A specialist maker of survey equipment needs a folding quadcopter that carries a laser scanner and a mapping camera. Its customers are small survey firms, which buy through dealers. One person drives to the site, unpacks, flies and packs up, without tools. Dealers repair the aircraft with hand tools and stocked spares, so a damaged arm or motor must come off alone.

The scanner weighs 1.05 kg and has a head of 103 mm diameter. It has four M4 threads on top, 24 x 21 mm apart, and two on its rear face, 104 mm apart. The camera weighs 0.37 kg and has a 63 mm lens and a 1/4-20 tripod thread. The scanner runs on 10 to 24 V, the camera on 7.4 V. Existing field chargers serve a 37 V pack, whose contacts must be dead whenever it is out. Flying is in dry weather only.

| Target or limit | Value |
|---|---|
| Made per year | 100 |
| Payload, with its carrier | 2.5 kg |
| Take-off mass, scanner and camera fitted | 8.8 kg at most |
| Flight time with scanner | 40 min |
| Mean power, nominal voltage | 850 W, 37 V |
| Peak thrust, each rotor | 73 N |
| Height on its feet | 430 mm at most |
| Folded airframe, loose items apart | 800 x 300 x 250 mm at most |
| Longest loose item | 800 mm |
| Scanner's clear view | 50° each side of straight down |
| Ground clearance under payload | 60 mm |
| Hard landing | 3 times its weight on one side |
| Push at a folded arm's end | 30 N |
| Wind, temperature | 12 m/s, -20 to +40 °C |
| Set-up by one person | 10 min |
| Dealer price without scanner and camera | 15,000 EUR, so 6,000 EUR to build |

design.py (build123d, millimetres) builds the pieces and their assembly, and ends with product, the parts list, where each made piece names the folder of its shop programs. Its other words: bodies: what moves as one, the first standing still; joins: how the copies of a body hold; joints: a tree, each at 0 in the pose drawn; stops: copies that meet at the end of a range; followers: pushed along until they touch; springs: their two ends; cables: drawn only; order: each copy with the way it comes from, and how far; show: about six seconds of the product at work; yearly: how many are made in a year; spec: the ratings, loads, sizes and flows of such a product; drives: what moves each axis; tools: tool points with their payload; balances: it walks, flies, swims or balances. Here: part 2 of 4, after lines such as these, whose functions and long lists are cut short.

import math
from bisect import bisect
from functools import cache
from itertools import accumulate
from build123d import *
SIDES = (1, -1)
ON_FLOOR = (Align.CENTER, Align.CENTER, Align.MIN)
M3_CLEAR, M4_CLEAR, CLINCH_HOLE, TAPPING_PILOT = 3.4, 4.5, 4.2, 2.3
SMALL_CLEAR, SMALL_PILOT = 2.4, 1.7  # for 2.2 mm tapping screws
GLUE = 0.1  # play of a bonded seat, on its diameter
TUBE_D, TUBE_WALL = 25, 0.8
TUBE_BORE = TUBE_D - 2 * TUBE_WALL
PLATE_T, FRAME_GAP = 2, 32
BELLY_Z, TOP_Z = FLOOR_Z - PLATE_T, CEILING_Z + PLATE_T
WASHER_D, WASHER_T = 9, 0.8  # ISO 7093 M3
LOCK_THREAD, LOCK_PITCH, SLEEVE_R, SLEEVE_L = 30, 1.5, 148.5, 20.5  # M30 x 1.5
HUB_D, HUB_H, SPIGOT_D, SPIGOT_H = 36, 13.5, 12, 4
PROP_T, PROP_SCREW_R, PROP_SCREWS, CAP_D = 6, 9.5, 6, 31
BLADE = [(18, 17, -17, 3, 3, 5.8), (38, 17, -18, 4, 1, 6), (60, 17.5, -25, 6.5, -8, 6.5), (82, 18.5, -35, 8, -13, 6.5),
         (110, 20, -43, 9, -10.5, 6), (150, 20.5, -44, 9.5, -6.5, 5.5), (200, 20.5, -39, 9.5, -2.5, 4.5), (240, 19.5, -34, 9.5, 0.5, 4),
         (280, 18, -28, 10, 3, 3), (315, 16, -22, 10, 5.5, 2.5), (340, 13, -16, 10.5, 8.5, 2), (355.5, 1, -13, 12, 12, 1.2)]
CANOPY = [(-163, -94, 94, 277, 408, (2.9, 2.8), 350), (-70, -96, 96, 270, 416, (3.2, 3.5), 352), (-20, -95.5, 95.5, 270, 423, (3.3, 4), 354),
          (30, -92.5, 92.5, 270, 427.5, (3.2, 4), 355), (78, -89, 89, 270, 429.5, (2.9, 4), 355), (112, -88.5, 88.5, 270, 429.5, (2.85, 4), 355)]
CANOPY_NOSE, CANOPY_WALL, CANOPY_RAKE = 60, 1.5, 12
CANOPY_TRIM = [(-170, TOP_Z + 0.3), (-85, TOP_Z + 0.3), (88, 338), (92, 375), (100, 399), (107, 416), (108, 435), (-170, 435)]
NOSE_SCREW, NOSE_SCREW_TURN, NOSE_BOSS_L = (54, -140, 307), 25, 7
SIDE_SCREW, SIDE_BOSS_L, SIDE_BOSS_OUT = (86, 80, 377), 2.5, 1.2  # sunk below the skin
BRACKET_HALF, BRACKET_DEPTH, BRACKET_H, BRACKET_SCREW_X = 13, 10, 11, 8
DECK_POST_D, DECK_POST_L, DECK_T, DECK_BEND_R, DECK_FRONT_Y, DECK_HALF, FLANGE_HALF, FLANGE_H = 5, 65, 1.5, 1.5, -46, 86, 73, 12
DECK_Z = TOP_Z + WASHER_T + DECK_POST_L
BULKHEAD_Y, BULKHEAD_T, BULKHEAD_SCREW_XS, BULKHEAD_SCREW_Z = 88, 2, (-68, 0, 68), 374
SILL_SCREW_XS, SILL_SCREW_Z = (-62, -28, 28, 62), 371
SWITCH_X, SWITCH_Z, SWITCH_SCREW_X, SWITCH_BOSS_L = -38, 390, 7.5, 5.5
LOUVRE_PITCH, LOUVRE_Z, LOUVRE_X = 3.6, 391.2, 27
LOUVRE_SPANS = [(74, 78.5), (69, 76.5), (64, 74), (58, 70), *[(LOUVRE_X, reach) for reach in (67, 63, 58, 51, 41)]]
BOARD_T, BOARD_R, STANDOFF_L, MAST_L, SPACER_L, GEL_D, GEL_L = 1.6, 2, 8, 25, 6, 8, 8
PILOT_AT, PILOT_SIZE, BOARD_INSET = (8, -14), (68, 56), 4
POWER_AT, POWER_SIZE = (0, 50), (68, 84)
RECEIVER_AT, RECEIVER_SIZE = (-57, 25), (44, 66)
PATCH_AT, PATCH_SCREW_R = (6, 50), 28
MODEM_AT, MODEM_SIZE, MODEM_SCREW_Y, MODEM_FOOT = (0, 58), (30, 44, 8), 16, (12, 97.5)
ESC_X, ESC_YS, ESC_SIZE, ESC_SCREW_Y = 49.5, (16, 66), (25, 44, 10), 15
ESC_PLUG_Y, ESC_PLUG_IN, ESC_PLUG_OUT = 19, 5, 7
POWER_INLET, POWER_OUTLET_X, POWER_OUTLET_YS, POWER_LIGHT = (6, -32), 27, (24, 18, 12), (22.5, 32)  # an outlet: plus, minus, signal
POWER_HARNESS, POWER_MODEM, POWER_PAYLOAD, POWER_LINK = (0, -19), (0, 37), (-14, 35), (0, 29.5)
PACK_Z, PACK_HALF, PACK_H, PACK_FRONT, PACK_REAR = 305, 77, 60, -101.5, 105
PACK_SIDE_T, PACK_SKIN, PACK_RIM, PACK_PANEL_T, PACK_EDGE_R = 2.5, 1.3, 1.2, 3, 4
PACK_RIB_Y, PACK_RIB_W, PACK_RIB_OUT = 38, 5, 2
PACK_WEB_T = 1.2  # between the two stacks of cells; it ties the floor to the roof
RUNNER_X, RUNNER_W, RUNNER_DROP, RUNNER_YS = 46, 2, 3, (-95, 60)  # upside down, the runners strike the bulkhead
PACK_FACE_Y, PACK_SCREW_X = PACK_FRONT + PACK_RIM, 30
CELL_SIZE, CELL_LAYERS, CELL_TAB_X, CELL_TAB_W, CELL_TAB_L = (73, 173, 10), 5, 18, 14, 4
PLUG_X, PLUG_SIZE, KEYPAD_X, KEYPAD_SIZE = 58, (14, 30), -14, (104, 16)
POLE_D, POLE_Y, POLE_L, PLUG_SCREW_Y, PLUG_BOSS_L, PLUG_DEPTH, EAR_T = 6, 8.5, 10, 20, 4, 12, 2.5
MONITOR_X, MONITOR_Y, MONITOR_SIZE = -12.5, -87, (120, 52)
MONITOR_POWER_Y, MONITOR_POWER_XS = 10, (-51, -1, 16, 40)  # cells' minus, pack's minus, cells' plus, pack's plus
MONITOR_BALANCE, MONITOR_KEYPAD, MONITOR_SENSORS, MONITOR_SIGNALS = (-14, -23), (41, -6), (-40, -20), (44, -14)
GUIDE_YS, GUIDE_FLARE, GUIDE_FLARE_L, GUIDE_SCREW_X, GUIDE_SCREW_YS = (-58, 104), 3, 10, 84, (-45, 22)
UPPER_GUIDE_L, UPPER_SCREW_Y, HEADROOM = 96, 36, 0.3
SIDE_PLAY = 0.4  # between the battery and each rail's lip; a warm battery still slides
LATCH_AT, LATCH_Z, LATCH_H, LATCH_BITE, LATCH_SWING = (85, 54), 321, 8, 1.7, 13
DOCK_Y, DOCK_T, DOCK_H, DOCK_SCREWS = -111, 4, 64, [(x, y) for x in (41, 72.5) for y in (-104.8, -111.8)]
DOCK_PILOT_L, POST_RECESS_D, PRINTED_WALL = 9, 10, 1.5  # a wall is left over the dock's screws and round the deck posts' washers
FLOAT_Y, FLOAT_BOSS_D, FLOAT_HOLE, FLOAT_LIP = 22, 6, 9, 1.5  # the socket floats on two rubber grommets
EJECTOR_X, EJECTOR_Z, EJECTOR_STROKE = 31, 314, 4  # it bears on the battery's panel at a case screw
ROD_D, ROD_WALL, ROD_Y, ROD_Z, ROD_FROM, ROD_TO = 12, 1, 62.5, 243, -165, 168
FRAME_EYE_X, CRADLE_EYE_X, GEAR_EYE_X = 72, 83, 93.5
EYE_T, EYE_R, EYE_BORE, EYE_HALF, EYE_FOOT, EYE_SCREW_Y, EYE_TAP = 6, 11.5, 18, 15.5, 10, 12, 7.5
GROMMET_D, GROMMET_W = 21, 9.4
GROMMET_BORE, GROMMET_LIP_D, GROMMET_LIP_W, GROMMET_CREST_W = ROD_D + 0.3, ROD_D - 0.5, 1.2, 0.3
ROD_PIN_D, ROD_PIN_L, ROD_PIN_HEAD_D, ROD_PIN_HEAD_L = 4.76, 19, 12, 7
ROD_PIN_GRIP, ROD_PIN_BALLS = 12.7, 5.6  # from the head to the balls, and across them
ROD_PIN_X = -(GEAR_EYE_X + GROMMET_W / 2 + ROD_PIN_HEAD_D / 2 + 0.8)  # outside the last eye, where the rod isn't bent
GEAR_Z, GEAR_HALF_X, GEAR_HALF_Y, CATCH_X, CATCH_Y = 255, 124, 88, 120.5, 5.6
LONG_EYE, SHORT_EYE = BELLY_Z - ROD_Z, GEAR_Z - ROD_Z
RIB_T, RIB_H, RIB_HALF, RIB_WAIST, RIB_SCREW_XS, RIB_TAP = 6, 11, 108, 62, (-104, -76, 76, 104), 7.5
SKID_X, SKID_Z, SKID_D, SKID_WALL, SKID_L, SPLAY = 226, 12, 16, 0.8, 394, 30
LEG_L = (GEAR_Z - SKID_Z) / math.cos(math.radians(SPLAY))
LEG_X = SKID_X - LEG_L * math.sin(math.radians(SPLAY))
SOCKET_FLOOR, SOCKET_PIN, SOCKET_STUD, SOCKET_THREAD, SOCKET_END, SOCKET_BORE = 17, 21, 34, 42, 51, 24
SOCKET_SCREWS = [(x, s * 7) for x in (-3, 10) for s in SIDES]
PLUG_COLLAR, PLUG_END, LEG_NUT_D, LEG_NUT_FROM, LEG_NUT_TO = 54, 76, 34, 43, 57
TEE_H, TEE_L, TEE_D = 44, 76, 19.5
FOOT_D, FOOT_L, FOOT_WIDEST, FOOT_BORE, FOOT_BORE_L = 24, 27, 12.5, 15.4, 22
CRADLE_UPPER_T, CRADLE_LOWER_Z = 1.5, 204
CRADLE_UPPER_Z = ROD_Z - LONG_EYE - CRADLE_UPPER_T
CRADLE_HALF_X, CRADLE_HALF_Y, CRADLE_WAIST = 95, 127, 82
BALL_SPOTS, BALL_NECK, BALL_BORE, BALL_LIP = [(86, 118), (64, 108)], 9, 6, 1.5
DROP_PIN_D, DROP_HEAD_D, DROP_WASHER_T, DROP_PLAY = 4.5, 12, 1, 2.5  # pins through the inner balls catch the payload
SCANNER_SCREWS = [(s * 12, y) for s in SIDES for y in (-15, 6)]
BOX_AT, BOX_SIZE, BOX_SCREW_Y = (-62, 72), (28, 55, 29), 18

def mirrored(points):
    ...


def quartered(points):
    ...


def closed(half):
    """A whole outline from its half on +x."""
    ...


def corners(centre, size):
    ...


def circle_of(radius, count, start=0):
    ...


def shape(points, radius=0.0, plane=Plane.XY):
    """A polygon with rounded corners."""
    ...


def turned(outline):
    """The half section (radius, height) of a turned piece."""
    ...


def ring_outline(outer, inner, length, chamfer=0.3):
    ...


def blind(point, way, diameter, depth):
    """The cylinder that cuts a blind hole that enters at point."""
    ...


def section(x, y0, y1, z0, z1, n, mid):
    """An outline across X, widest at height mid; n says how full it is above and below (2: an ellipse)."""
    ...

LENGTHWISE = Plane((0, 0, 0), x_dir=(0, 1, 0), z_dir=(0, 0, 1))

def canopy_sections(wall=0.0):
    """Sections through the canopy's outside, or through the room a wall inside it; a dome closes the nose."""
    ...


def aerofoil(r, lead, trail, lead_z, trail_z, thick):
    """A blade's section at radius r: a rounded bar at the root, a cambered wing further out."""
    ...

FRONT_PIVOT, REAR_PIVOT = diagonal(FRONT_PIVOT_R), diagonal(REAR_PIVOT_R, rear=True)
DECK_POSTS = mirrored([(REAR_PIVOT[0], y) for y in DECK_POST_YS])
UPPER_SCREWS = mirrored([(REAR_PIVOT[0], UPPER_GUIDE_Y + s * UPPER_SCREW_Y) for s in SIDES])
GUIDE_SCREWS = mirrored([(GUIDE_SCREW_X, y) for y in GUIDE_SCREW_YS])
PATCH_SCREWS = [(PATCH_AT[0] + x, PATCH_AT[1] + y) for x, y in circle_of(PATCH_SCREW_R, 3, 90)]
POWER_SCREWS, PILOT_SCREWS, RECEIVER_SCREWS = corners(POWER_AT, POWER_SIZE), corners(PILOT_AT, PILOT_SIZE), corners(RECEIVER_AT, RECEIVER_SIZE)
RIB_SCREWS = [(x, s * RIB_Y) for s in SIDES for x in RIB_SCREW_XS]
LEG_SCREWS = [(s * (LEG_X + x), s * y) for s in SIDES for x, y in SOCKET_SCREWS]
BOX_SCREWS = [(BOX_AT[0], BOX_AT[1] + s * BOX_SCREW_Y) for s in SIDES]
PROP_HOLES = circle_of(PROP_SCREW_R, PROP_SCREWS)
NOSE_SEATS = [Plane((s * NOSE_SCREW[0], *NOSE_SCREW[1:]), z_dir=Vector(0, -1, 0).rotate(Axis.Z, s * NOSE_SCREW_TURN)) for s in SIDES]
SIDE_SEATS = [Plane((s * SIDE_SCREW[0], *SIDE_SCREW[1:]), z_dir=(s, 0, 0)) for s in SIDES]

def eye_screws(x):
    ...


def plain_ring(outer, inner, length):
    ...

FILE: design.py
def make_propeller_cap():
    with BuildPart() as cap:
        Cylinder(CAP_D / 2, PLATE_T, align=ON_FLOOR)
        with Locations(*PROP_HOLES):
            Hole(M3_CLEAR / 2)
        Hole(3)
    return cap.part


@cache
def make_ccw_propeller():
    with BuildPart() as propeller:
        blade = loft([aerofoil(*row) for row in BLADE])
        add(blade.rotate(Axis.Z, 180))
        with BuildSketch():
            RectangleRounded(2 * BLADE[0][0] + 1, 35, 2)
        extrude(amount=PROP_T)
        add([blind((x, y, 0), (0, 0, 1), M3_CLEAR, PROP_T) for x, y in PROP_HOLES] + [blind((0, 0, 0), (0, 0, 1), SPIGOT_D, PROP_T)], mode=Mode.SUBTRACT)
    return propeller.part


def make_cw_propeller():
    with BuildPart() as propeller:
        add(mirror(make_ccw_propeller(), Plane.XZ, mode=Mode.PRIVATE))
    return propeller.part


# ---------------------------------------------------------------- Canopy and deck

def make_canopy():
    """Shaped where it sits on the aircraft, then laid on its sloping rim."""
    with BuildPart() as canopy:
        loft(canopy_sections())
        loft(canopy_sections(CANOPY_WALL), mode=Mode.SUBTRACT)
        for seats, diameter, out, length in ((NOSE_SEATS, 8, 0, NOSE_BOSS_L), (SIDE_SEATS, 9.6, SIDE_BOSS_OUT, SIDE_BOSS_L)):
            for seat in seats:
                add(blind(seat.offset(out).origin, -seat.z_dir, diameter, out + length))
                add([blind(seat.origin, seat.z_dir, 6.6, 6), blind(seat.origin, -seat.z_dir, M3_CLEAR, length)], mode=Mode.SUBTRACT)
        extrude(shape(CANOPY_TRIM, plane=Plane.YZ), 120, both=True, mode=Mode.INTERSECT)
        add(canopy.part.rotate(Axis.X, -CANOPY_RAKE), mode=Mode.REPLACE)
    return canopy.part


def make_canopy_bracket():
    with BuildPart() as bracket:
        extrude(shape(closed([(BRACKET_HALF, 0), (BRACKET_HALF, BRACKET_DEPTH)]), 2), BRACKET_H)
        add(blind((0, 0, NOSE_SCREW[2] - TOP_Z), (0, 1, 0), TAPPING_PILOT, BRACKET_DEPTH), mode=Mode.SUBTRACT)
        with Locations(*mirrored([(BRACKET_SCREW_X, BRACKET_DEPTH / 2)])):
            Hole(TAPPING_PILOT / 2)
    return bracket.part


DECK_BEND_Y = BULKHEAD_Y - DECK_T - DECK_BEND_R


def deck_blank():
    """The flat of the deck, up to the bend of its rear flange."""
    half = [(66, DECK_FRONT_Y), (DECK_HALF, -28), (DECK_HALF, DECK_BEND_Y + 1.5), (FLANGE_HALF + 3, DECK_BEND_Y + 1.5), (FLANGE_HALF + 3, DECK_BEND_Y - 2),
            (FLANGE_HALF, DECK_BEND_Y - 2), (FLANGE_HALF, DECK_BEND_Y)]
    windows = [[(-12, -34), (28, -34), (28, 6), (-12, 6)], [(-68, 2), (-46, 2), (-46, 48), (-68, 48)], [(46, -4), (74, -4), (74, 74), (40, 74), (40, 30), (46, 20)],
               [(-10, 22), (22, 22), (22, 68), (-10, 68)], [(-68, 62), (-18, 62), (-18, 76), (-68, 76)]]
    with BuildSketch() as blank:
        add(shape(closed(half)))
        for window in windows:
            add(shape(window, 4), mode=Mode.SUBTRACT)
        with Locations(*DECK_POSTS, *PILOT_SCREWS, *UPPER_SCREWS):
            Circle(M3_CLEAR / 2, mode=Mode.SUBTRACT)
        with Locations(*RECEIVER_SCREWS, *PATCH_SCREWS):
            Circle(CLINCH_HOLE / 2, mode=Mode.SUBTRACT)
    return blank.sketch


def make_deck():
    bend_z = DECK_T + DECK_BEND_R
    with BuildPart() as deck:
        extrude(deck_blank(), DECK_T)
        with BuildSketch(Plane.YZ):
            with Locations((DECK_BEND_Y, bend_z)):
                Circle(bend_z)
                Circle(DECK_BEND_R, mode=Mode.SUBTRACT)
                Rectangle(bend_z, bend_z, align=(Align.MIN, Align.MAX), mode=Mode.INTERSECT)
            with Locations((BULKHEAD_Y, bend_z)):
                Rectangle(DECK_T, FLANGE_H - bend_z, align=(Align.MAX, Align.MIN))
        extrude(amount=FLANGE_HALF, both=True)
        add([blind((x, BULKHEAD_Y, BULKHEAD_SCREW_Z - DECK_Z), (0, -1, 0), CLINCH_HOLE, DECK_T) for x in BULKHEAD_SCREW_XS], mode=Mode.SUBTRACT)
        add([blind((x, BULKHEAD_Y, SILL_SCREW_Z - DECK_Z), (0, -1, 0), SMALL_PILOT, DECK_T) for x in SILL_SCREW_XS], mode=Mode.SUBTRACT)
    return deck.part


def make_bulkhead():
    """Closes the canopy above the battery: two louvred vents over sloping ledges, a finger hollow, and the main switch's slot."""
    _, y0, y1, z0, z1, n, mid = CANOPY[-1]
    back, inset = BULKHEAD_Y + BULKHEAD_T, CANOPY_WALL + 0.6
    face = Plane((0, back, 0), x_dir=(1, 0, 0), z_dir=(0, -1, 0))
    with BuildPart() as bulkhead:
        extrude(Face(LENGTHWISE * section(BULKHEAD_Y, y0 + inset, y1 - inset, z0, z1 - inset, n, mid)), BULKHEAD_T, dir=(0, 1, 0))
        split(bisect_by=Plane.XY.offset(DECK_Z))
        for s in SIDES:
            ledge = [(LOUVRE_X - 2.5, 424), (LOUVRE_X - 2.5, 397), (57, 397), (73, 384), (78, 384), (78, 386), (59, 400), (LOUVRE_X - 1, 400), (LOUVRE_X - 1, 424)]
            extrude(shape([(s * x, z) for x, z in ledge], plane=face), 3, dir=(0, 1, 0))
            for k, (start, reach) in enumerate(LOUVRE_SPANS):
                with Locations((s * (start + reach) / 2, back, LOUVRE_Z + k * LOUVRE_PITCH)):
                    Box(reach - start, 8, 1.6, rotation=(-25, 0, 0), mode=Mode.SUBTRACT)
            with Locations(*[(s * x, back, 400) for x in (30, 53)]):  # a slot between two pads, at the vent's foot
                Box(6, 1.5, 4, align=(Align.CENTER, Align.MIN, Align.MIN))
            with Locations((s * 41.5, back, 400.5)):
                Box(16, 8, 3, align=ON_FLOOR, mode=Mode.SUBTRACT)
            with Locations((s * (SIDE_SCREW[0] - SIDE_BOSS_L - 4.5), BULKHEAD_Y, SIDE_SCREW[2])):
                Box(9, 13, 9, align=(Align.CENTER, Align.MAX, Align.CENTER))
        extrude(shape(closed([(6, 379.5), (9.5, 386), (9.5, 402)]), 3, face), 7)
        extrude(shape(closed([(4.5, 381), (8, 386.5), (8, 400.5)]), 2.5, face), 5.5, mode=Mode.SUBTRACT)
        add([blind(seat.origin, -seat.z_dir, TAPPING_PILOT, SIDE_BOSS_L + 9) for seat in SIDE_SEATS], mode=Mode.SUBTRACT)
        add([blind((x, back, BULKHEAD_SCREW_Z), (0, -1, 0), M3_CLEAR, BULKHEAD_T) for x in BULKHEAD_SCREW_XS], mode=Mode.SUBTRACT)
        add([blind((x, back, SILL_SCREW_Z), (0, -1, 0), SMALL_CLEAR, BULKHEAD_T) for x in SILL_SCREW_XS], mode=Mode.SUBTRACT)
        bosses = [(SWITCH_X + s * SWITCH_SCREW_X, BULKHEAD_Y - SWITCH_BOSS_L, SWITCH_Z) for s in SIDES]
        add([blind(boss, (0, 1, 0), 5, SWITCH_BOSS_L) for boss in bosses])
        add([blind(boss, (0, 1, 0), SMALL_PILOT, SWITCH_BOSS_L + 1) for boss in bosses], mode=Mode.SUBTRACT)
        with BuildSketch(face):
            with Locations((SWITCH_X, SWITCH_Z)):
                SlotOverall(8.5, 4)
        extrude(amount=BULKHEAD_T, mode=Mode.SUBTRACT)
    return bulkhead.part


SWITCH_PLATE_T, SWITCH_DEPTH = 0.5, 6


def make_main_switch():
    """A slide switch; z points out along its knob, which stands at ON."""
    with BuildPart() as switch:
        Box(2 * SWITCH_SCREW_X + 5, 6, SWITCH_PLATE_T, align=(Align.CENTER, Align.CENTER, Align.MAX))
        Box(10, 6, SWITCH_DEPTH, align=(Align.CENTER, Align.CENTER, Align.MAX))
        with Locations((2, 0)):
            Cylinder(1.6, SWITCH_BOSS_L + BULKHEAD_T + 2.5, align=ON_FLOOR)
        with Locations(*mirrored([(SWITCH_SCREW_X, 0)])):
            Hole(SMALL_CLEAR / 2)
    return switch.part


def make_block(size):
    """A small potted unit."""
    with BuildPart() as block:
        with BuildSketch():
            RectangleRounded(*size[:2], 1)
        extrude(amount=size[2])
    return block.part


def make_gel_mount():
    """A bobbin with a nut moulded into its foot and a stud into its top."""
    with BuildPart() as mount:
        revolve(turned([(1.5, 0), (GEL_D / 2, 0), (GEL_D / 2, 1), (GEL_D / 2 - 1, GEL_L / 2), (GEL_D / 2 - 0.5, GEL_L - 1), (GEL_D / 2 - 0.5, GEL_L), (1.5, GEL_L),
                        (1.5, GEL_L + 5), (0, GEL_L + 5), (0, 4.5), (1.5, 4.5)]), Axis.Z)
    return mount.part


HEAVY_HOLE, OUTLET_HOLE, PAYLOAD_HOLE, PAYLOAD_PITCH = 4.4, 2.15, 1.8, 5  # for 8 and 16 AWG wire, and an XT30 socket


def circuit_board(size, hole, wire_holes=()):
    with BuildPart() as board:
        with BuildSketch():
            RectangleRounded(*size, BOARD_R)
        extrude(amount=BOARD_T)
        with Locations(*corners((0, 0), size)):
            Hole(hole / 2)
        for diameter, spots in wire_holes:
            with Locations(*spots):
                Hole(diameter / 2)
    return board.part


def make_power_board():
    return circuit_board(POWER_SIZE, 3.2, [(HEAVY_HOLE, mirrored([POWER_INLET])), (OUTLET_HOLE, quartered([(POWER_OUTLET_X, y) for y in POWER_OUTLET_YS[:2]])),
                                           (PAYLOAD_HOLE, [POWER_PAYLOAD, (POWER_PAYLOAD[0] + PAYLOAD_PITCH, POWER_PAYLOAD[1])])])


def make_autopilot():
    return circuit_board(PILOT_SIZE, 3.2)


def make_monitor_board():
    return circuit_board(MONITOR_SIZE, 2.7, [(HEAVY_HOLE, [(x, MONITOR_POWER_Y) for x in MONITOR_POWER_XS])])


def make_receiver():
    with BuildPart() as receiver:
        add(circuit_board(RECEIVER_SIZE, 3.2))
        with Locations((0, 0, BOARD_T)):
            Box(RECEIVER_SIZE[0] - 6, RECEIVER_SIZE[1] - 18, 6, align=ON_FLOOR)
    return receiver.part


def make_patch_antenna():
    with BuildPart() as antenna:
        revolve(turned([(0, 0), (33, 0), (33, BOARD_T), (24, BOARD_T), (23, 12), (18, 16), (0, 17)]), Axis.Z)
        with Locations(*circle_of(PATCH_SCREW_R, 3, 90)):
            Hole(3.2 / 2)
    return antenna.part


def boxed_unit(size, screw_y, fins=0):
    """A cased module with two M3 holes in its underside."""
    with BuildPart() as unit:
        with BuildSketch():
            RectangleRounded(*size[:2], 2.5)
        extrude(amount=size[2])
        if fins:
            with Locations((0, 0, size[2])):
                with GridLocations(0, 4, 1, fins):
                    Box(size[0], 2, 4, mode=Mode.SUBTRACT)
        add([blind((0, s * screw_y, 0), (0, 0, 1), 3, 7) for s in SIDES], mode=Mode.SUBTRACT)
    return unit.part


def controller_plug_outline():
    """Three poles in a row; one round end keys it."""
    with BuildSketch() as outline:
        SlotOverall(14, 4.4)
        Rectangle(7, 4.4, align=(Align.MIN, Align.CENTER))
    return outline.sketch


def make_motor_controller():
    with BuildPart() as controller:
        add(boxed_unit(ESC_SIZE, ESC_SCREW_Y, 5))
        extrude(Pos(0, -ESC_PLUG_Y, ESC_SIZE[2]) * controller_plug_outline(), -ESC_PLUG_IN, mode=Mode.SUBTRACT)
    return controller.part


def make_controller_plug():
    with BuildPart() as plug:
        extrude(controller_plug_outline(), ESC_PLUG_IN + ESC_PLUG_OUT)
    return plug.part


def make_modem():
    return boxed_unit(MODEM_SIZE, MODEM_SCREW_Y)


BOOT_Y, BOOT_Z, BOOT_L = 16, 24, 9


def make_interface_box():
    with BuildPart() as box:
        add(boxed_unit(BOX_SIZE, BOX_SCREW_Y))
        add(blind((BOX_SIZE[0] / 2, -BOOT_Y, BOOT_Z), (1, 0, 0), 7, BOOT_L))  # the boot of the scanner's lead
    return box.part


# ---------------------------------------------------------------- Battery

PACK_ROOM_HALF = PACK_HALF - PACK_SIDE_T
PACK_FLOOR = PACK_RIM + PACK_SKIN
PACK_ROOM_H = PACK_H - 2 * PACK_FLOOR
PANEL_BACK_Y = PACK_FACE_Y + PACK_PANEL_T
PACK_SCREW_Y = PANEL_BACK_Y + 3
CELL_REAR_Y = PACK_REAR - PACK_RIM - PACK_EDGE_R
CELL_FRONT_Y = CELL_REAR_Y - CELL_SIZE[1]
CELL_X = (CELL_SIZE[0] + PACK_WEB_T) / 2 + 0.3
MONITOR_SCREWS = corners((MONITOR_X, PACK_H / 2), MONITOR_SIZE)


def sleeve_side(inset):
    """The case's sleeve from the side, or the room in it; its rear edges are round."""
    low = PACK_RIM + inset
    with BuildSketch(Plane.YZ) as side:
        with Locations((PACK_FACE_Y, low)):
            Rectangle(PACK_REAR - low - PACK_FACE_Y, PACK_H - 2 * low, align=(Align.MIN, Align.MIN))
        fillet(side.vertices().group_by(Axis.X)[-1], PACK_EDGE_R - inset)
    return side.sketch


def make_battery_case():
    """A sleeve that is open in front, between two rounded side walls with a rib for the latch. A web parts it, and two runners key it."""
    with BuildPart() as case:
        extrude(sleeve_side(0), PACK_ROOM_HALF, both=True)
        extrude(sleeve_side(PACK_SKIN), PACK_ROOM_HALF, both=True, mode=Mode.SUBTRACT)
        extrude(split(sleeve_side(0), Plane.XZ.offset(-CELL_FRONT_Y), Keep.BOTTOM, mode=Mode.PRIVATE), PACK_WEB_T / 2, both=True)
        for s in SIDES:
            wall = Plane.YZ.offset(s * (PACK_HALF - PACK_SIDE_T / 2))
            extrude(shape([(PACK_FRONT, 0), (PACK_REAR, 0), (PACK_REAR, PACK_H), (PACK_FRONT, PACK_H)], 4.5, wall), PACK_SIDE_T / 2, both=True)
            extrude(shape([(s * PACK_HALF, PACK_FRONT), (s * PACK_HALF, PACK_FRONT + 5), (s * (PACK_HALF - 1.2), PACK_FRONT)]), PACK_H, mode=Mode.SUBTRACT)
            with BuildSketch(Plane.YZ.offset(s * PACK_HALF)):
                with Locations((PACK_RIB_Y, PACK_H / 2)):
                    SlotOverall(PACK_H - 16, PACK_RIB_W, rotation=90)
            extrude(amount=s * PACK_RIB_OUT)
            front, rear = RUNNER_YS
            extrude(shape([(front, PACK_RIM), (front, -RUNNER_DROP), (rear - 15, -RUNNER_DROP), (rear, PACK_RIM)], plane=Plane.YZ.offset(s * RUNNER_X)), RUNNER_W / 2, both=True)
        with Locations(*mirrored([(PACK_SCREW_X, PACK_SCREW_Y)])):
            Hole(2.5 / 2)
    return case.part


def make_battery_panel():
    face = Plane((0, PACK_FACE_Y, 0), x_dir=(1, 0, 0), z_dir=(0, -1, 0))
    plug_bosses = [(PLUG_X, PANEL_BACK_Y + PLUG_BOSS_L, PACK_H / 2 + s * PLUG_SCREW_Y) for s in SIDES]
    with BuildPart() as panel:
        with BuildSketch(face):
            with Locations((0, PACK_H / 2)):
                Rectangle(2 * PACK_ROOM_HALF - 0.4, PACK_ROOM_H - 0.1)
        extrude(amount=-PACK_PANEL_T)
        with BuildSketch(face):  # a bezel round the plug
            with Locations((PLUG_X, PACK_H / 2)):
                RectangleRounded(PLUG_SIZE[0] + 8, PLUG_SIZE[1] + 10, 4)
        extrude(amount=PACK_RIM)
        with Locations(*[(x, PANEL_BACK_Y, PACK_H / 2 + z) for x, z in quartered([(PACK_SCREW_X, PACK_ROOM_H / 2 - 3.55)])]):
            Box(9, 6, 7, align=(Align.CENTER, Align.MIN, Align.CENTER))
        add([blind((x, PANEL_BACK_Y, z), (0, 1, 0), 5.5, MONITOR_Y - BOARD_T - PANEL_BACK_Y) for x, z in MONITOR_SCREWS])
        add([blind(boss, (0, -1, 0), 6, PLUG_BOSS_L) for boss in plug_bosses])
        add([blind((x, MONITOR_Y, z), (0, -1, 0), SMALL_PILOT, 8) for x, z in MONITOR_SCREWS], mode=Mode.SUBTRACT)
        add([blind(boss, (0, -1, 0), SMALL_PILOT, 5.5) for boss in plug_bosses], mode=Mode.SUBTRACT)
        with Locations(*mirrored([(PACK_SCREW_X, PACK_SCREW_Y)])):
            Hole(SMALL_PILOT / 2)
        with BuildSketch(face):
            with Locations((KEYPAD_X, PACK_H / 2)):
                SlotOverall(KEYPAD_SIZE[0] + 0.6, KEYPAD_SIZE[1] + 0.6)
        extrude(amount=-1, mode=Mode.SUBTRACT)
        with BuildSketch(face):
            with Locations((PLUG_X, PACK_H / 2)):
                SlotOverall(PLUG_SIZE[1] + 0.3, PLUG_SIZE[0] + 0.3, rotation=90)
            with Locations((MONITOR_X + MONITOR_KEYPAD[0], PACK_H / 2 - 2)):  # the keypad's tail
                Rectangle(10, 8)
        extrude(amount=PACK_PANEL_T, both=True, mode=Mode.SUBTRACT)
    return panel.part


def make_keypad():
    with BuildPart() as keypad:
        with BuildSketch():
            SlotOverall(*KEYPAD_SIZE)
        extrude(amount=1)
        with Locations((36, 0, 1)):
            Cylinder(6, 0.8, align=ON_FLOOR)
        with Locations((-18, 0, 1)):
            with GridLocations(11, 0, 5, 1):
                Box(8, 4, 0.4, align=ON_FLOOR)
    return keypad.part


def make_cell():
    """A pouch cell; its two tabs leave the front seam."""
    with BuildPart() as cell:
        with BuildSketch(Plane.XZ):
            RectangleRounded(CELL_SIZE[0], CELL_SIZE[2], 2)
        extrude(amount=-CELL_SIZE[1])
        with Locations(*mirrored([(CELL_TAB_X, 0)])):
            Box(CELL_TAB_W, CELL_TAB_L, 1, align=(Align.CENTER, Align.MAX, Align.CENTER))
    return cell.part


LINK_T = 1  # copper strips that put the cells in series


def copper_strip(length, width):
    with BuildPart() as strip:
        with BuildSketch():
            RectangleRounded(length, width, 1.5)
        extrude(amount=LINK_T)
    return strip.part


def make_cell_link():
    return copper_strip(CELL_TAB_W + 2, CELL_SIZE[2] + 5)


def make_cell_bridge():
    return copper_strip(2 * (CELL_X - CELL_TAB_X) + CELL_TAB_W + 2, 8)


PAD_T, SHIELD_T = 6, 0.5  # the case squeezes a pad to 5 mm, which leaves the cells room to swell
SENSOR_SIZE = (8, 4, 1)  # a thermistor on the middle cell of each stack


def make_cell_pad():
    with BuildPart() as pad:
        with BuildSketch():
            RectangleRounded(CELL_SIZE[0] - 6, CELL_SIZE[1] - 12, 4)
        extrude(amount=PAD_T)
    return pad.part


def make_cell_shield():
    """Insulates the links from the board and its leads. Its corners pass the end braids, its holes the thermistors' and the balance lead"""
    wide, high = CELL_X + CELL_TAB_X + CELL_TAB_W, CELL_LAYERS * CELL_SIZE[2] / 2 - 0.5
    with BuildPart() as shield:
        extrude(shape(closed([(CELL_X + 6, -high), (CELL_X + 6, 9 - high), (wide, 9 - high), (wide, high)]), 2), SHIELD_T)
        with Locations((0, 0), *mirrored([(CELL_X, 0)])):
            Hole(3)
    return shield.part


SIGNAL_PINS = quartered([(2.5, 1.5)])  # 3.4 mm long, so that they close last and open first


def make_battery_plug():
    """z points forward out of the panel's face; its ears are screwed on behind the panel."""
    ears = -PACK_PANEL_T - PLUG_BOSS_L
    with BuildPart() as plug:
        with BuildSketch(Plane.XY.offset(-PLUG_DEPTH)):
            SlotOverall(*PLUG_SIZE[::-1], rotation=90)
        extrude(amount=PLUG_DEPTH + PACK_RIM)
        with BuildSketch(Plane.XY.offset(ears)):
            SlotOverall(2 * PLUG_SCREW_Y + 8, PLUG_SIZE[0], rotation=90)
        extrude(amount=-EAR_T)
        with Locations(*[(0, s * PLUG_SCREW_Y) for s in SIDES]):
            Hole(SMALL_CLEAR / 2)
        with Locations(*[(0, s * POLE_Y, PACK_RIM) for s in SIDES]):
            CounterSinkHole(POLE_D / 2, POLE_D / 2 + 0.6, POLE_L + 0.5)
        add([blind((x, y, PACK_RIM), (0, 0, -1), 1, 4) for x, y in SIGNAL_PINS], mode=Mode.SUBTRACT)
    return plug.part


SOCKET_FACE, SOCKET_BACK = DOCK_Y - PACK_FRONT + 0.4, 12


def make_battery_socket():
    """z points forward from the dock's wall. The tapered tips of its two poles steer it on its grommets."""
    r, tip = POLE_D / 2, SOCKET_FACE - POLE_L
    with BuildPart() as socket:
        with BuildSketch(Plane.XY.offset(SOCKET_FACE)):
            SlotOverall(*PLUG_SIZE[::-1], rotation=90)
        extrude(amount=SOCKET_BACK - SOCKET_FACE)
        with BuildSketch(Plane.XY.offset(-FLOAT_LIP)):
            SlotOverall(2 * FLOAT_Y + PLUG_SIZE[0], PLUG_SIZE[0], rotation=90)
        extrude(amount=-EAR_T)
        with Locations(*[(0, s * FLOAT_Y) for s in SIDES]):
            Hole(FLOAT_HOLE / 2)
        with Locations(*[(0, s * POLE_Y) for s in SIDES]):
            add(revolve(turned([(0, tip), (r - 1, tip), (r, tip + 2.5), (r, SOCKET_FACE), (0, SOCKET_FACE)]), Axis.Z, mode=Mode.PRIVATE))
        add([blind((x, y, SOCKET_FACE), (0, 0, -1), 1, 3.4) for x, y in SIGNAL_PINS])
    return socket.part


FLOAT_L = EAR_T + 2 * FLOAT_LIP

def make_socket_grommet():
    a, b = FLOAT_BOSS_D / 2, FLOAT_HOLE / 2
    c = b + FLOAT_LIP
    with BuildPart() as grommet:
        revolve(turned([(a, 0), (c, 0), (c, FLOAT_LIP), (b, FLOAT_LIP), (b, FLOAT_L - FLOAT_LIP), (c, FLOAT_L - FLOAT_LIP), (c, FLOAT_L), (a, FLOAT_L)]), Axis.Z)
    return grommet.part


# The ejector's sizes count forward from its tip. It pushes with 55 N, and with 38 N at the end of its stroke
EJECTOR_D, EJECTOR_HEAD_L, EJECTOR_SPRING_D, EJECTOR_WIRE, EJECTOR_SPRING_L, EJECTOR_FREE = 9.2, 9, 9, 1.2, 16, 29
EJECTOR_STEM_D, EJECTOR_SPARE, EJECTOR_CLIP_D, EJECTOR_CLIP_T, WELL_FLOOR_T = 4, 0.5, 3.2, 0.6, 2.5  # E-clip DIN 6799 3.2
WELL_FLOOR = EJECTOR_HEAD_L + EJECTOR_SPRING_L
EJECTOR_CLIP = WELL_FLOOR + WELL_FLOOR_T + EJECTOR_STROKE
EJECTOR_OUTLINE = [(0, 0), (EJECTOR_D / 2 - 0.6, 0), (EJECTOR_D / 2, 0.6), (EJECTOR_D / 2, EJECTOR_HEAD_L), (2.75, EJECTOR_HEAD_L), (2.75, WELL_FLOOR - EJECTOR_SPARE),
                   (EJECTOR_STEM_D / 2, WELL_FLOOR - EJECTOR_SPARE), (EJECTOR_STEM_D / 2, EJECTOR_CLIP - 0.05), (EJECTOR_CLIP_D / 2, EJECTOR_CLIP - 0.05),
                   (EJECTOR_CLIP_D / 2, EJECTOR_CLIP + EJECTOR_CLIP_T), (EJECTOR_STEM_D / 2, EJECTOR_CLIP + EJECTOR_CLIP_T), (EJECTOR_STEM_D / 2, EJECTOR_CLIP + 1.8),
                   (EJECTOR_STEM_D / 2 - 0.4, EJECTOR_CLIP + 2.2), (0, EJECTOR_CLIP + 2.2)]


def make_ejector():
    """Holds the battery against the latches; when they are pressed, it moves it past their barbs and opens the signal contacts."""
    with BuildPart() as ejector:
        revolve(turned(EJECTOR_OUTLINE), Axis.Z)
    return ejector.part


def make_ejector_spring():
    return plain_ring(EJECTOR_SPRING_D, EJECTOR_SPRING_D - 2 * EJECTOR_WIRE, EJECTOR_SPRING_L)


def make_battery_dock():
    """A wall between two cheeks, which stop the battery before the connector's faces meet. The ejector's well lies on its foot, so the spring doesn't bend the wall."""
    z, well_z, foot = PACK_Z + PACK_H / 2 - TOP_Z, EJECTOR_Z - TOP_Z, DOCK_PILOT_L + PRINTED_WALL
    (inner, _), (outer, _) = DOCK_SCREWS[::2]
    back = Plane((0, DOCK_Y, 0), x_dir=(1, 0, 0), z_dir=(0, -1, 0))
    bosses = [(PLUG_X, DOCK_Y + FLOAT_L, z + s * FLOAT_Y) for s in SIDES]
    with BuildPart() as dock:
        extrude(shape([(inner - 4.5, 0), (outer + 4, 0), (outer + 4, foot), (PLUG_X + 12, foot + 7), (PLUG_X + 12, DOCK_H), (inner - 4.5, DOCK_H)], plane=back), DOCK_T)
        for s, edge in zip(SIDES, (outer + 4, EJECTOR_X)):
            cheek = [(DOCK_Y, 0), (PACK_FACE_Y, 0), (PACK_FACE_Y, foot), (PACK_FACE_Y - 2.5, foot + 2.5), (DOCK_Y + 3, DOCK_H), (DOCK_Y, DOCK_H)]
            extrude(shape(cheek, plane=Plane.YZ.offset(PLUG_X + s * 10.5)), 1.5, both=True)
            extrude(shape([(PLUG_X + s * 9, 0), (edge, 0), (edge, foot), (PLUG_X + s * 9, foot)], plane=back), DOCK_Y - PACK_FRONT + 0.3)
        with BuildSketch(back):
            with Locations((PLUG_X, z)):
                SlotOverall(PLUG_SIZE[1] + 2, PLUG_SIZE[0] + 2, rotation=90)
        extrude(amount=DOCK_T, mode=Mode.SUBTRACT)
        add([blind(boss, (0, -1, 0), FLOAT_BOSS_D, FLOAT_L) for boss in bosses])
        add([blind(boss, (0, -1, 0), TAPPING_PILOT, FLOAT_L + DOCK_T) for boss in bosses], mode=Mode.SUBTRACT)
        tip = Vector(EJECTOR_X, PACK_FACE_Y, well_z)
        add(blind(tip - Vector(0, 2, 0), (0, -1, 0), EJECTOR_D + 4.5, WELL_FLOOR + WELL_FLOOR_T - 2))
        add([blind(tip, (0, -1, 0), EJECTOR_D + 0.4, WELL_FLOOR), blind(tip, (0, -1, 0), EJECTOR_STEM_D + 0.4, EJECTOR_CLIP)], mode=Mode.SUBTRACT)
        add([blind((x, y, 0), (0, 0, 1), TAPPING_PILOT, DOCK_PILOT_L) for x, y in DOCK_SCREWS], mode=Mode.SUBTRACT)
    return dock.part


def make_upper_guide():
    """Hangs under the deck, and holds the battery's side wall down; the origin is in its top, between its screws."""
    thick, inward = DECK_Z - PACK_Z - PACK_H - HEADROOM, PACK_ROOM_HALF - 1 - REAR_PIVOT[0]
    screws = [(0, s * UPPER_SCREW_Y, 0) for s in SIDES]
    with BuildPart() as guide:
        extrude(shape([(x, s * UPPER_GUIDE_L / 2) for x, s in ((inward, -1), (3.5, -1), (3.5, 1), (inward, 1))], 2), -thick)
        add([blind(screw, (0, 0, -1), 6.5, 8.5) for screw in screws])
        add([blind(screw, (0, 0, -1), TAPPING_PILOT, 8.5) for screw in screws], mode=Mode.SUBTRACT)
    return guide.part


# A latch's sizes count from its pivot: x outward, y rearward
LATCH_INNER, LATCH_OUTER, LATCH_FRONT = PACK_HALF + PACK_RIB_OUT + 0.7 - LATCH_AT[0], -2, -26
SPRING_Y, SPRING_D, SPRING_WIRE, SPRING_L, SPRING_FREE = -18, 5, 0.5, 9.5, 12.5
LATCH_BOSS_D, LATCH_PLAY, BARB_PLAY = 6, 0.3, 0.5
FINGER_X, FINGER_T, FINGER_YS = -2.1, 3.5, (8, 21)  # the tab, pressed home against its lug


def make_latch():
    """Its barb falls in behind the battery's rib, and bears on it square to the pivot; pressing the finger tab lifts it off."""
    reach = math.dist((PACK_HALF + PACK_RIB_OUT, PACK_RIB_Y + PACK_RIB_W / 2), LATCH_AT) - BARB_PLAY
    tip, root = ((x, -math.sqrt(reach ** 2 - x ** 2)) for x in (PACK_HALF + PACK_RIB_OUT - LATCH_BITE - LATCH_AT[0], LATCH_INNER))
    with BuildPart() as latch:
        extrude(shape([(LATCH_INNER, LATCH_FRONT), (LATCH_OUTER, LATCH_FRONT), (LATCH_OUTER, -9), (3, -3), (4.5, 2), (3.3, 10), (0.2, 10), (-3.5, 3), (LATCH_INNER, -2), (LATCH_INNER, -6),
                       (tip[0], tip[1] + 0.8), tip, root]), LATCH_H / 2, both=True)
        Cylinder(5, LATCH_H)
        with BuildSketch(Plane.XY.rotated((0, 0, -LATCH_SWING))):
            with Locations((FINGER_X, FINGER_YS[0])):
                RectangleRounded(FINGER_T, FINGER_YS[1] - FINGER_YS[0], 1, align=(Align.MIN, Align.MIN))
        extrude(amount=LATCH_H, both=True)
        add(blind((LATCH_OUTER, SPRING_Y, 0), (1, 0, 0), SPRING_D - 2 * SPRING_WIRE - 0.4, 1.5))
        Hole(LATCH_BOSS_D / 2 + LATCH_PLAY / 2)
    return latch.part


def make_latch_spring():
    return plain_ring(SPRING_D, SPRING_D - 2 * SPRING_WIRE, SPRING_L)


@cache
def make_left_guide():
    """A rail for the battery with a flared mouth, and a shelf with the latch's pivot, its two stops and its spring's seat."""
    front, rear = GUIDE_YS
    ledge, lip, middle, seat = PACK_Z - TOP_Z, PACK_HALF + SIDE_PLAY, LATCH_Z - TOP_Z, LATCH_OUTER + SPRING_L
    foot, shelf, inner = Plane((*LATCH_AT, 0)), Plane((*LATCH_AT, middle - LATCH_H / 2)), lip - LATCH_AT[0]
    with BuildPart() as guide:
        rail = [(70, 0), (lip + 1.6, 0), (lip + 1.6, 9), (lip + 0.6, 9), (lip, 8), (lip, ledge), (70, ledge)]
        throat, mouth = rear - GUIDE_FLARE_L, lip + GUIDE_FLARE
        extrude(shape(rail, plane=Plane.XZ.offset(-front)), front - throat)
        extrude(shape([(70, throat), (lip, throat), (mouth, rear), (70, rear)]), ledge)
        extrude(shape([(lip, throat), (lip + 1.6, throat), (mouth + 1.6, rear), (mouth, rear)]), 9)
        lug = POST_RECESS_D / 2 + PRINTED_WALL  # round the rear deck post
        extrude(shape([(lip + 1, REAR_PIVOT[1] + s * lug) for s in SIDES] + [(REAR_PIVOT[0] + lug, REAR_PIVOT[1] - s * lug) for s in SIDES]), 7)
        with Locations(*[(GUIDE_SCREW_X - 1.5, y) for y in GUIDE_SCREW_YS]):
            Box(9, 10, 9, align=ON_FLOOR)
        web = [(LATCH_INNER, LATCH_FRONT - 2), (0, LATCH_FRONT - 2), (0, 6), (LATCH_INNER, 6)]
        extrude(shape(web, plane=shelf), -shelf.origin.Z)
        extrude(shape([(inner + 1, web[0][1]), web[1], (0, FINGER_YS[1]), (inner + 1, FINGER_YS[1])], plane=foot), 9)
        extrude(shape([web[0], (seat + 2, LATCH_FRONT - 2), (seat + 2, -12), (5, 6), web[3]], plane=shelf), -4)
        extrude(shape([(inner + 0.4, web[0][1]), web[0], (LATCH_INNER, LATCH_FRONT + 5), (inner + 0.4, LATCH_FRONT + 5)], plane=shelf.offset(-8)), LATCH_H + 6)
        extrude(shape([(seat, SPRING_Y - 5), (seat + 2, SPRING_Y - 5), (seat + 2, -12), (seat, -12)], plane=shelf), LATCH_H - 1)
        for start, height in ((6, shelf.origin.Z - 0.5), (FINGER_YS[0] + 3, middle + 2)):  # the lug behind the finger tab
            extrude(shape([(LATCH_INNER, start), (FINGER_X - 0.02, start), (FINGER_X - 0.02, FINGER_YS[1]), (LATCH_INNER, FINGER_YS[1])], plane=foot), height)
        add([blind(shelf.from_local_coords((seat, SPRING_Y, LATCH_H / 2)), (-1, 0, 0), SPRING_D - 2 * SPRING_WIRE - 0.4, 1.5), blind(shelf.origin, (0, 0, 1), LATCH_BOSS_D, LATCH_H + LATCH_PLAY)])
        add([blind((x, y, 0), (0, 0, 1), TAPPING_PILOT, 9) for x, y in GUIDE_SCREWS[::2]], mode=Mode.SUBTRACT)
        add([blind((*post, 0), (0, 0, 1), d, high) for post in DECK_POSTS[::2] for d, high in ((POST_RECESS_D, WASHER_T + 0.5), (DECK_POST_D + 0.4, 9))], mode=Mode.SUBTRACT)
        add(blind(shelf.offset(LATCH_H + LATCH_PLAY).origin, (0, 0, -1), TAPPING_PILOT, 14), mode=Mode.SUBTRACT)
    return guide.part


def make_right_guide():
    with BuildPart() as guide:
        add(mirror(make_left_guide(), Plane.YZ, mode=Mode.PRIVATE))
    return guide.part


# ---------------------------------------------------------------- Rods and landing gear

def rod_eye(height):
    """A lug round the rod; its foot lies at y = height."""
    knee = Vector(EYE_HALF, height - EYE_FOOT)
    touch = (knee.normalized() * EYE_R).rotate(Axis.Z, -math.degrees(math.acos(EYE_R / knee.length)))
    with BuildPart() as eye:
        with BuildSketch():
            with BuildLine():
                flanks = Polyline(*closed([(touch.X, touch.Y), (knee.X, knee.Y), (EYE_HALF, height)]))
                ThreePointArc(flanks @ 1, (0, -EYE_R), flanks @ 0)
            make_face()
        extrude(amount=EYE_T / 2, both=True)
        Hole(EYE_BORE / 2)
        add([blind((s * EYE_SCREW_Y, height, 0), (0, -1, 0), 3, EYE_TAP) for s in SIDES], mode=Mode.SUBTRACT)
    return eye.part


def make_long_eye():
    return rod_eye(LONG_EYE)


def make_short_eye():
    return rod_eye(SHORT_EYE)


def make_grommet():
    """Its bore carries the rod, and a narrow lip in the bore grips it."""
    a, b, c, t, w = GROMMET_BORE / 2, EYE_BORE / 2, GROMMET_D / 2, EYE_T / 2, GROMMET_W / 2
    half = [(GROMMET_LIP_D / 2, GROMMET_CREST_W / 2), (a, GROMMET_LIP_W / 2), (a, w - 0.6), (a + 0.6, w), (c - 0.8, w), (c, w - 0.8), (c, t), (b, t)]
    with BuildPart() as grommet:
        revolve(turned(half + [(r, -z) for r, z in reversed(half)]), Axis.Z)
    return grommet.part


def make_rod():
    with BuildPart() as rod:
        add(plain_ring(ROD_D, ROD_D - 2 * ROD_WALL, ROD_TO - ROD_FROM))
        add(blind((0, -ROD_D, ROD_PIN_X - ROD_FROM), (0, 1, 0), ROD_PIN_D + 0.1, 2 * ROD_D), mode=Mode.SUBTRACT)
    return rod.part


def make_rod_pin():
    """Keeps a rod in; its locking balls are drawn as one bead, which bears on the rod's far side. The origin is on the rod's axis, and z points out through the head."""
    r, head, balls, catch = ROD_PIN_D / 2, ROD_PIN_HEAD_D / 2, ROD_PIN_BALLS / 2, -ROD_D / 2 - 0.05
    seat = catch + ROD_PIN_GRIP
    tip, top = seat - ROD_PIN_L, seat + ROD_PIN_HEAD_L
    with BuildPart() as pin:
        revolve(turned([(0, tip), (r - 0.5, tip), (r, tip + 0.5), (r, catch - 2), (balls, catch - 1.5), (balls, catch - 0.2), (r, catch), (r, seat),
                        (head, seat), (head, top), (3.5, top), (3.5, top + 2), (0, top + 2)]), Axis.Z)
    return pin.part


def make_rod_ring():
    with BuildPart() as ring:
        revolve(turned(ring_outline(ROD_D + 5, ROD_D + 0.2, 3, 0.4)), Axis.Z)
    return ring.part


def make_rod_handle():
    """A bowed grip; x points out along the rod, whose end is at the origin."""
    with BuildPart() as handle:
        with BuildSketch():
            SlotArc(Edge.make_three_point_arc((-3.5, -26), (3.5, 0), (-3.5, 26)), 6.5)
        extrude(amount=7, both=True)
        with BuildSketch(Plane.YZ):
            add(shape(closed([(8, -7), (30, -4), (30, 4), (8, 7)])))
        extrude(amount=12, both=True, mode=Mode.INTERSECT)
        add(blind((2, 0, 0), (-1, 0, 0), ROD_D + 1.5, 2))
        add(blind((0, 0, 0), (-1, 0, 0), ROD_D + 2, 3), mode=Mode.SUBTRACT)
        add(blind((0, 0, 0), (-1, 0, 0), ROD_D - 2 * ROD_WALL - 0.2, 20))
    return handle.part


def make_gear_plate():
    side = [(108, GEAR_HALF_Y), (110, GEAR_HALF_Y - 8), (107, 55), (122, 24), (GEAR_HALF_X, 0)]
    with BuildPart() as plate:
        extrude(shape(closed([(x, -y) for x, y in side] + side[-2::-1]), 3), PLATE_T)
        for s in SIDES:  # the airframe's eyes hang through these windows
            extrude(shape(closed([(62, s * 27), (79, s * 43), (79, s * 81)]), 2), PLATE_T, mode=Mode.SUBTRACT)
        extrude(shape(closed([(68, -13), (68, 13)]), 5), PLATE_T, mode=Mode.SUBTRACT)
        with BuildSketch():
            with Locations(*quartered([(CATCH_X + 3.4, CATCH_Y)])):  # the catch hooks over the tab between two notches
                SlotOverall(10, 3.4)
        extrude(amount=PLATE_T, mode=Mode.SUBTRACT)
        with Locations(*eye_screws(GEAR_EYE_X), *RIB_SCREWS, *LEG_SCREWS):
            Hole(M3_CLEAR / 2)
    return plate.part


RIB_PIN = (LEG_X + SOCKET_PIN * math.sin(math.radians(SPLAY)), -SOCKET_PIN * math.cos(math.radians(SPLAY)))


def make_gear_rib():
    """Carries the legs' moment from one socket's pin to the other's, and has no hole across the middle; its top edge lies at y = 0."""
    x, y = RIB_PIN
    with BuildPart() as rib:
        with BuildSketch() as outline:
            add(shape(closed([(RIB_HALF, 0), (RIB_HALF, -RIB_H - 1), (x + 5, y - 6), (x - 5, y - 6), (RIB_WAIST, -RIB_H)])))
            fillet([v for v in outline.vertices() if v.Y < -1], 6)
        extrude(amount=RIB_T / 2, both=True)
        with Locations(*mirrored([RIB_PIN])):
            Hole(SOCKET_PIN_D / 2)
        add([blind((x, 0, 0), (0, -1, 0), 3, RIB_TAP) for x in RIB_SCREW_XS], mode=Mode.SUBTRACT)
    return rib.part


# A leg's pieces: z runs down the leg, x inward
LEG_LEAN = Rot(0, 180 - SPLAY, 0)
SOCKET_HEAD = -LOCK_THREAD / 2 * math.tan(math.radians(SPLAY)) - 0.5
SOCKET_OUTLINE = [(0, SOCKET_HEAD), (LOCK_THREAD / 2, SOCKET_HEAD), (LOCK_THREAD / 2, SOCKET_THREAD - 3), (LOCK_THREAD / 2 - 1.1, SOCKET_THREAD - 3),
                  (LOCK_THREAD / 2 - 1.1, SOCKET_THREAD), (LOCK_THREAD / 2, SOCKET_THREAD), (LOCK_THREAD / 2, SOCKET_END - 1), (LOCK_THREAD / 2 - 1, SOCKET_END),
                  (SOCKET_BORE / 2 + 0.4, SOCKET_END), (SOCKET_BORE / 2, SOCKET_END - 0.4), (SOCKET_BORE / 2, SOCKET_FLOOR), (0, SOCKET_FLOOR)]
SOCKET_SEAT = Plane(LEG_LEAN.inverse())  # the gear plate's underside
SOCKET_TAP, SOCKET_PIN_D, SOCKET_PIN_L, SOCKET_PIN_HOLE = 7, 4, 40, 3.97


def make_leg_socket():
    with BuildPart() as socket:
        revolve(turned(SOCKET_OUTLINE), Axis.Z)
        split(bisect_by=SOCKET_SEAT, keep=Keep.BOTTOM)
        add([blind(SOCKET_SEAT.from_local_coords((x, y, 0)), -SOCKET_SEAT.z_dir, 3, SOCKET_TAP) for x, y in SOCKET_SCREWS], mode=Mode.SUBTRACT)
        add(blind((0, -LOCK_THREAD, SOCKET_PIN), (0, 1, 0), SOCKET_PIN_HOLE, 2 * LOCK_THREAD), mode=Mode.SUBTRACT)
        add(blind((0, 0, SOCKET_STUD), (-1, 0, 0), 3, LOCK_THREAD), mode=Mode.SUBTRACT)
    return socket.part


PLUG_BORE, PLUG_SLOT_W, PLUG_SLOT_END = 20, SOCKET_PIN_D + 0.1, SOCKET_PIN + 3
PLUG_OUTLINE = [(PLUG_BORE / 2, SOCKET_FLOOR + 1), (SOCKET_BORE / 2 - 0.63, SOCKET_FLOOR + 1), (SOCKET_BORE / 2 - 0.03, SOCKET_FLOOR + 1.6),
                (SOCKET_BORE / 2 - 0.03, SOCKET_END), (13.8, SOCKET_END), (13.8, PLUG_COLLAR), ((TUBE_BORE - GLUE) / 2, PLUG_COLLAR),
                ((TUBE_BORE - GLUE) / 2, PLUG_END - 0.5), ((TUBE_BORE - GLUE) / 2 - 0.5, PLUG_END), (PLUG_BORE / 2, PLUG_END)]


def make_leg_plug():
    """The slot between its two dogs takes the socket's pin, and keeps the skid fore and aft."""
    with BuildPart() as plug:
        revolve(turned(PLUG_OUTLINE), Axis.Z)
        Box(PLUG_SLOT_W, LOCK_THREAD, PLUG_SLOT_END, align=ON_FLOOR, mode=Mode.SUBTRACT)
    return plug.part


LEG_NUT_OUTLINE = [(LOCK_THREAD / 2, LEG_NUT_FROM), (LEG_NUT_D / 2 - 0.5, LEG_NUT_FROM), (LEG_NUT_D / 2, LEG_NUT_FROM + 0.5), (LEG_NUT_D / 2, LEG_NUT_TO - 0.8),
                   (LEG_NUT_D / 2 - 0.8, LEG_NUT_TO), (TUBE_D / 2 + 0.2, LEG_NUT_TO), (TUBE_D / 2 + 0.2, PLUG_COLLAR), (LOCK_THREAD / 2 + 0.2, PLUG_COLLAR),
                   (LOCK_THREAD / 2 + 0.2, SOCKET_END), (LOCK_THREAD / 2, SOCKET_END)]


def make_leg_nut():
    with BuildPart() as nut:
        revolve(turned(LEG_NUT_OUTLINE), Axis.Z)
    return nut.part


LEG_TUBE_L = LEG_L - TEE_H - PLUG_COLLAR  # plug and tee are bonded on in a jig, which holds the plug's slot along the skid


def make_leg_tube():
    return plain_ring(TUBE_D, TUBE_BORE, LEG_TUBE_L)


def make_skid():
    return plain_ring(SKID_D, SKID_D - 2 * SKID_WALL, SKID_L)


def make_skid_tee():
    """The origin is on the skid's axis."""
    with BuildPart() as tee:
        for z, across, along in ((-TEE_H, TUBE_D / 2, TUBE_D / 2), (-31, 12.4, 13), (-19, 11.7, 15.5), (-10, 10.3, 22), (-3, 8.4, 31)):
            with BuildSketch(Plane.XY.offset(z)):
                Ellipse(across, along + 0.001)
        loft()
        Cylinder(TEE_D / 2, TEE_L, rotation=(90, 0, 0))
        add(blind((0, 0, -TEE_H), (0, 0, -1), TUBE_BORE - 0.2, 22))
        add([blind((0, 0, -14), (0, 0, -1), 15, TEE_H + 10), blind((0, -TEE_L, 0), (0, 1, 0), SKID_D + 0.2, 2 * TEE_L)], mode=Mode.SUBTRACT)
    return tee.part


def make_skid_foot():
    with BuildPart() as foot:
        with BuildSketch(Plane.XZ):
            with BuildLine():
                bore = Polyline((9.3, 0), (FOOT_BORE / 2, 0), (FOOT_BORE / 2, FOOT_BORE_L), (0, FOOT_BORE_L), (0, FOOT_L), (7.5, FOOT_L))
                for end, way in ((bore @ 0, -1), (bore @ 1, 1)):
                    TangentArc((FOOT_D / 2, FOOT_WIDEST), end, tangent=(0, way))
            make_face()
        revolve(axis=Axis.Z)
    return foot.part


def make_catch():
    """An O-ring, stretched from under the leg's nut, past the ball stud and over the gear plate's tab. The origin is the leg's top."""
    cord = 1.25
    under_nut = [(LEG_LEAN * Pos(x, y, LEG_NUT_TO + z)).position for x, y, z in ((14.6, 0, 1.25), (10.3, 10.3, 1.25), (0, 14.6, 1.25), (-10, 11.5, 1.3), (-16.5, 7.8, 0.6))]
    hook = CATCH_X - LEG_X
    rising = [Vector(p) for p in ((41.5, 6.3, -35), (38, CATCH_Y + 0.2, -23), (hook + 0.6, CATCH_Y, -9), (hook, CATCH_Y, 0), (hook, CATCH_Y - 1.2, PLATE_T + 0.9), (hook, 0, PLATE_T + cord))]
    half = under_nut + rising
    with BuildPart() as catch:
        with BuildLine():
            path = Spline(*half, tangents=((0, 1, 0), (0, -1, 0)))
        with BuildSketch(Plane(path @ 0, z_dir=(0, 1, 0))):
            Circle(cord)
        sweep()
        mirror(about=Plane.XZ)
    return catch.part


BALL_STUD_THREAD_L = 2.5  # it ends short of the socket's bore


def make_ball_stud():
    with BuildPart() as stud:
        revolve(turned([(0, -BALL_STUD_THREAD_L), (1.5, -BALL_STUD_THREAD_L), (1.5, 0), (3.2, 0), (3.2, 1.5), (1.8, 2.5), (1.8, 8), (0, 8)]), Axis.Z)
        with Locations((0, 0, 10)):
            Sphere(4)
    return stud.part


# ---------------------------------------------------------------- Payload

def cradle_blank():
    end = [(24, CRADLE_HALF_Y - 20), (48, CRADLE_HALF_Y), (CRADLE_HALF_X, CRADLE_HALF_Y), (CRADLE_HALF_X, 44), (CRADLE_WAIST, 24)]
    with BuildSketch() as blank:
        add(shape(closed([(x, -y) for x, y in end] + end[::-1]), 6))
        with Locations(*quartered(BALL_SPOTS)):
            Circle(BALL_NECK / 2, mode=Mode.SUBTRACT)
    return blank.sketch


def lattice(quarter):
    return [[(s * x, t * y) for x, y in window] for window in quarter for s in SIDES for t in SIDES]


def make_cradle_top():
    with BuildPart() as plate:
        extrude(cradle_blank(), CRADLE_UPPER_T)
        for window in lattice([[(5, 14), (66, 96), (42, 104), (24, 97), (5, 97)], [(12, 5), (70, 5), (72, 44), (72, 86)]]):
            extrude(shape(window, 3), CRADLE_UPPER_T, mode=Mode.SUBTRACT)
        with Locations(*eye_screws(CRADLE_EYE_X)):
            Hole(M3_CLEAR / 2)
    return plate.part


def make_cradle_lattice():
    windows = lattice([[(5, 30), (20, 30), (50, 70), (5, 70)], [(5, 78), (53, 78), (53, 112), (44, 112), (26, 98), (5, 98)],
                       [(26, 5), (72, 5), (72, 26), (82, 44), (54, 44), (26, 18)], [(70, 52), (87, 52), (87, 106), (76, 102), (70, 92)]])
    with BuildPart() as plate:
        extrude(cradle_blank(), PLATE_T)
        for window in windows:
            extrude(shape(window, 2.5), PLATE_T, mode=Mode.SUBTRACT)
        with Locations(*SCANNER_SCREWS):
            Hole(M4_CLEAR / 2)
        with Locations(*BOX_SCREWS):
            Hole(M3_CLEAR / 2)
    return plate.part


def make_ball_damper():
    """Hollow, and buttoned into both cradle plates; z = 0 is the lower one's underside."""
    neck, bore, top = BALL_NECK / 2, BALL_BORE / 2, CRADLE_UPPER_Z - CRADLE_LOWER_Z
    lip = top + CRADLE_UPPER_T
    with BuildPart() as damper:
        with BuildSketch(Plane.XZ):
            with BuildLine():
                foot = Polyline((bore, PLATE_T + 2), (bore, -BALL_LIP), (5.5, -BALL_LIP), (6.3, 0), (neck, 0), (neck, PLATE_T), (6, PLATE_T))
                head = Polyline((6, top), (neck, top), (neck, lip), (6.3, lip), (5.5, lip + BALL_LIP), (bore, lip + BALL_LIP), (bore, top - 2))
                ThreePointArc(foot @ 1, (8.5, (top + PLATE_T) / 2), head @ 0)
                ThreePointArc(head @ 1, (5, (top + PLATE_T) / 2), foot @ 0)
            make_face()
        revolve(axis=Axis.Z)
    return damper.part


DROP_Z = CRADLE_LOWER_Z - BALL_LIP - DROP_PLAY
DROP_L, DROP_NECK_R, DROP_TAP = CRADLE_UPPER_Z + CRADLE_UPPER_T + BALL_LIP - DROP_Z, BALL_BORE / 2 + 0.1, 7
DROP_OUTLINE = [(0, 0), (DROP_PIN_D / 2 - 0.3, 0), (DROP_PIN_D / 2, 0.3), (DROP_PIN_D / 2, DROP_L - 6), (DROP_NECK_R, DROP_L - 4.5), (DROP_NECK_R, DROP_L),
                (DROP_HEAD_D / 2, DROP_L), (DROP_HEAD_D / 2, DROP_L + 1.5), (0, DROP_L + 1.5)]


def make_drop_pin():
    """Sits tight in a ball's upper neck and hangs free through its lower one; neither its head nor its washer passes the plates' holes."""
    with BuildPart() as pin:
        revolve(turned(DROP_OUTLINE), Axis.Z)
        add(blind((0, 0, 0), (0, 0, 1), 3, DROP_TAP), mode=Mode.SUBTRACT)
    return pin.part
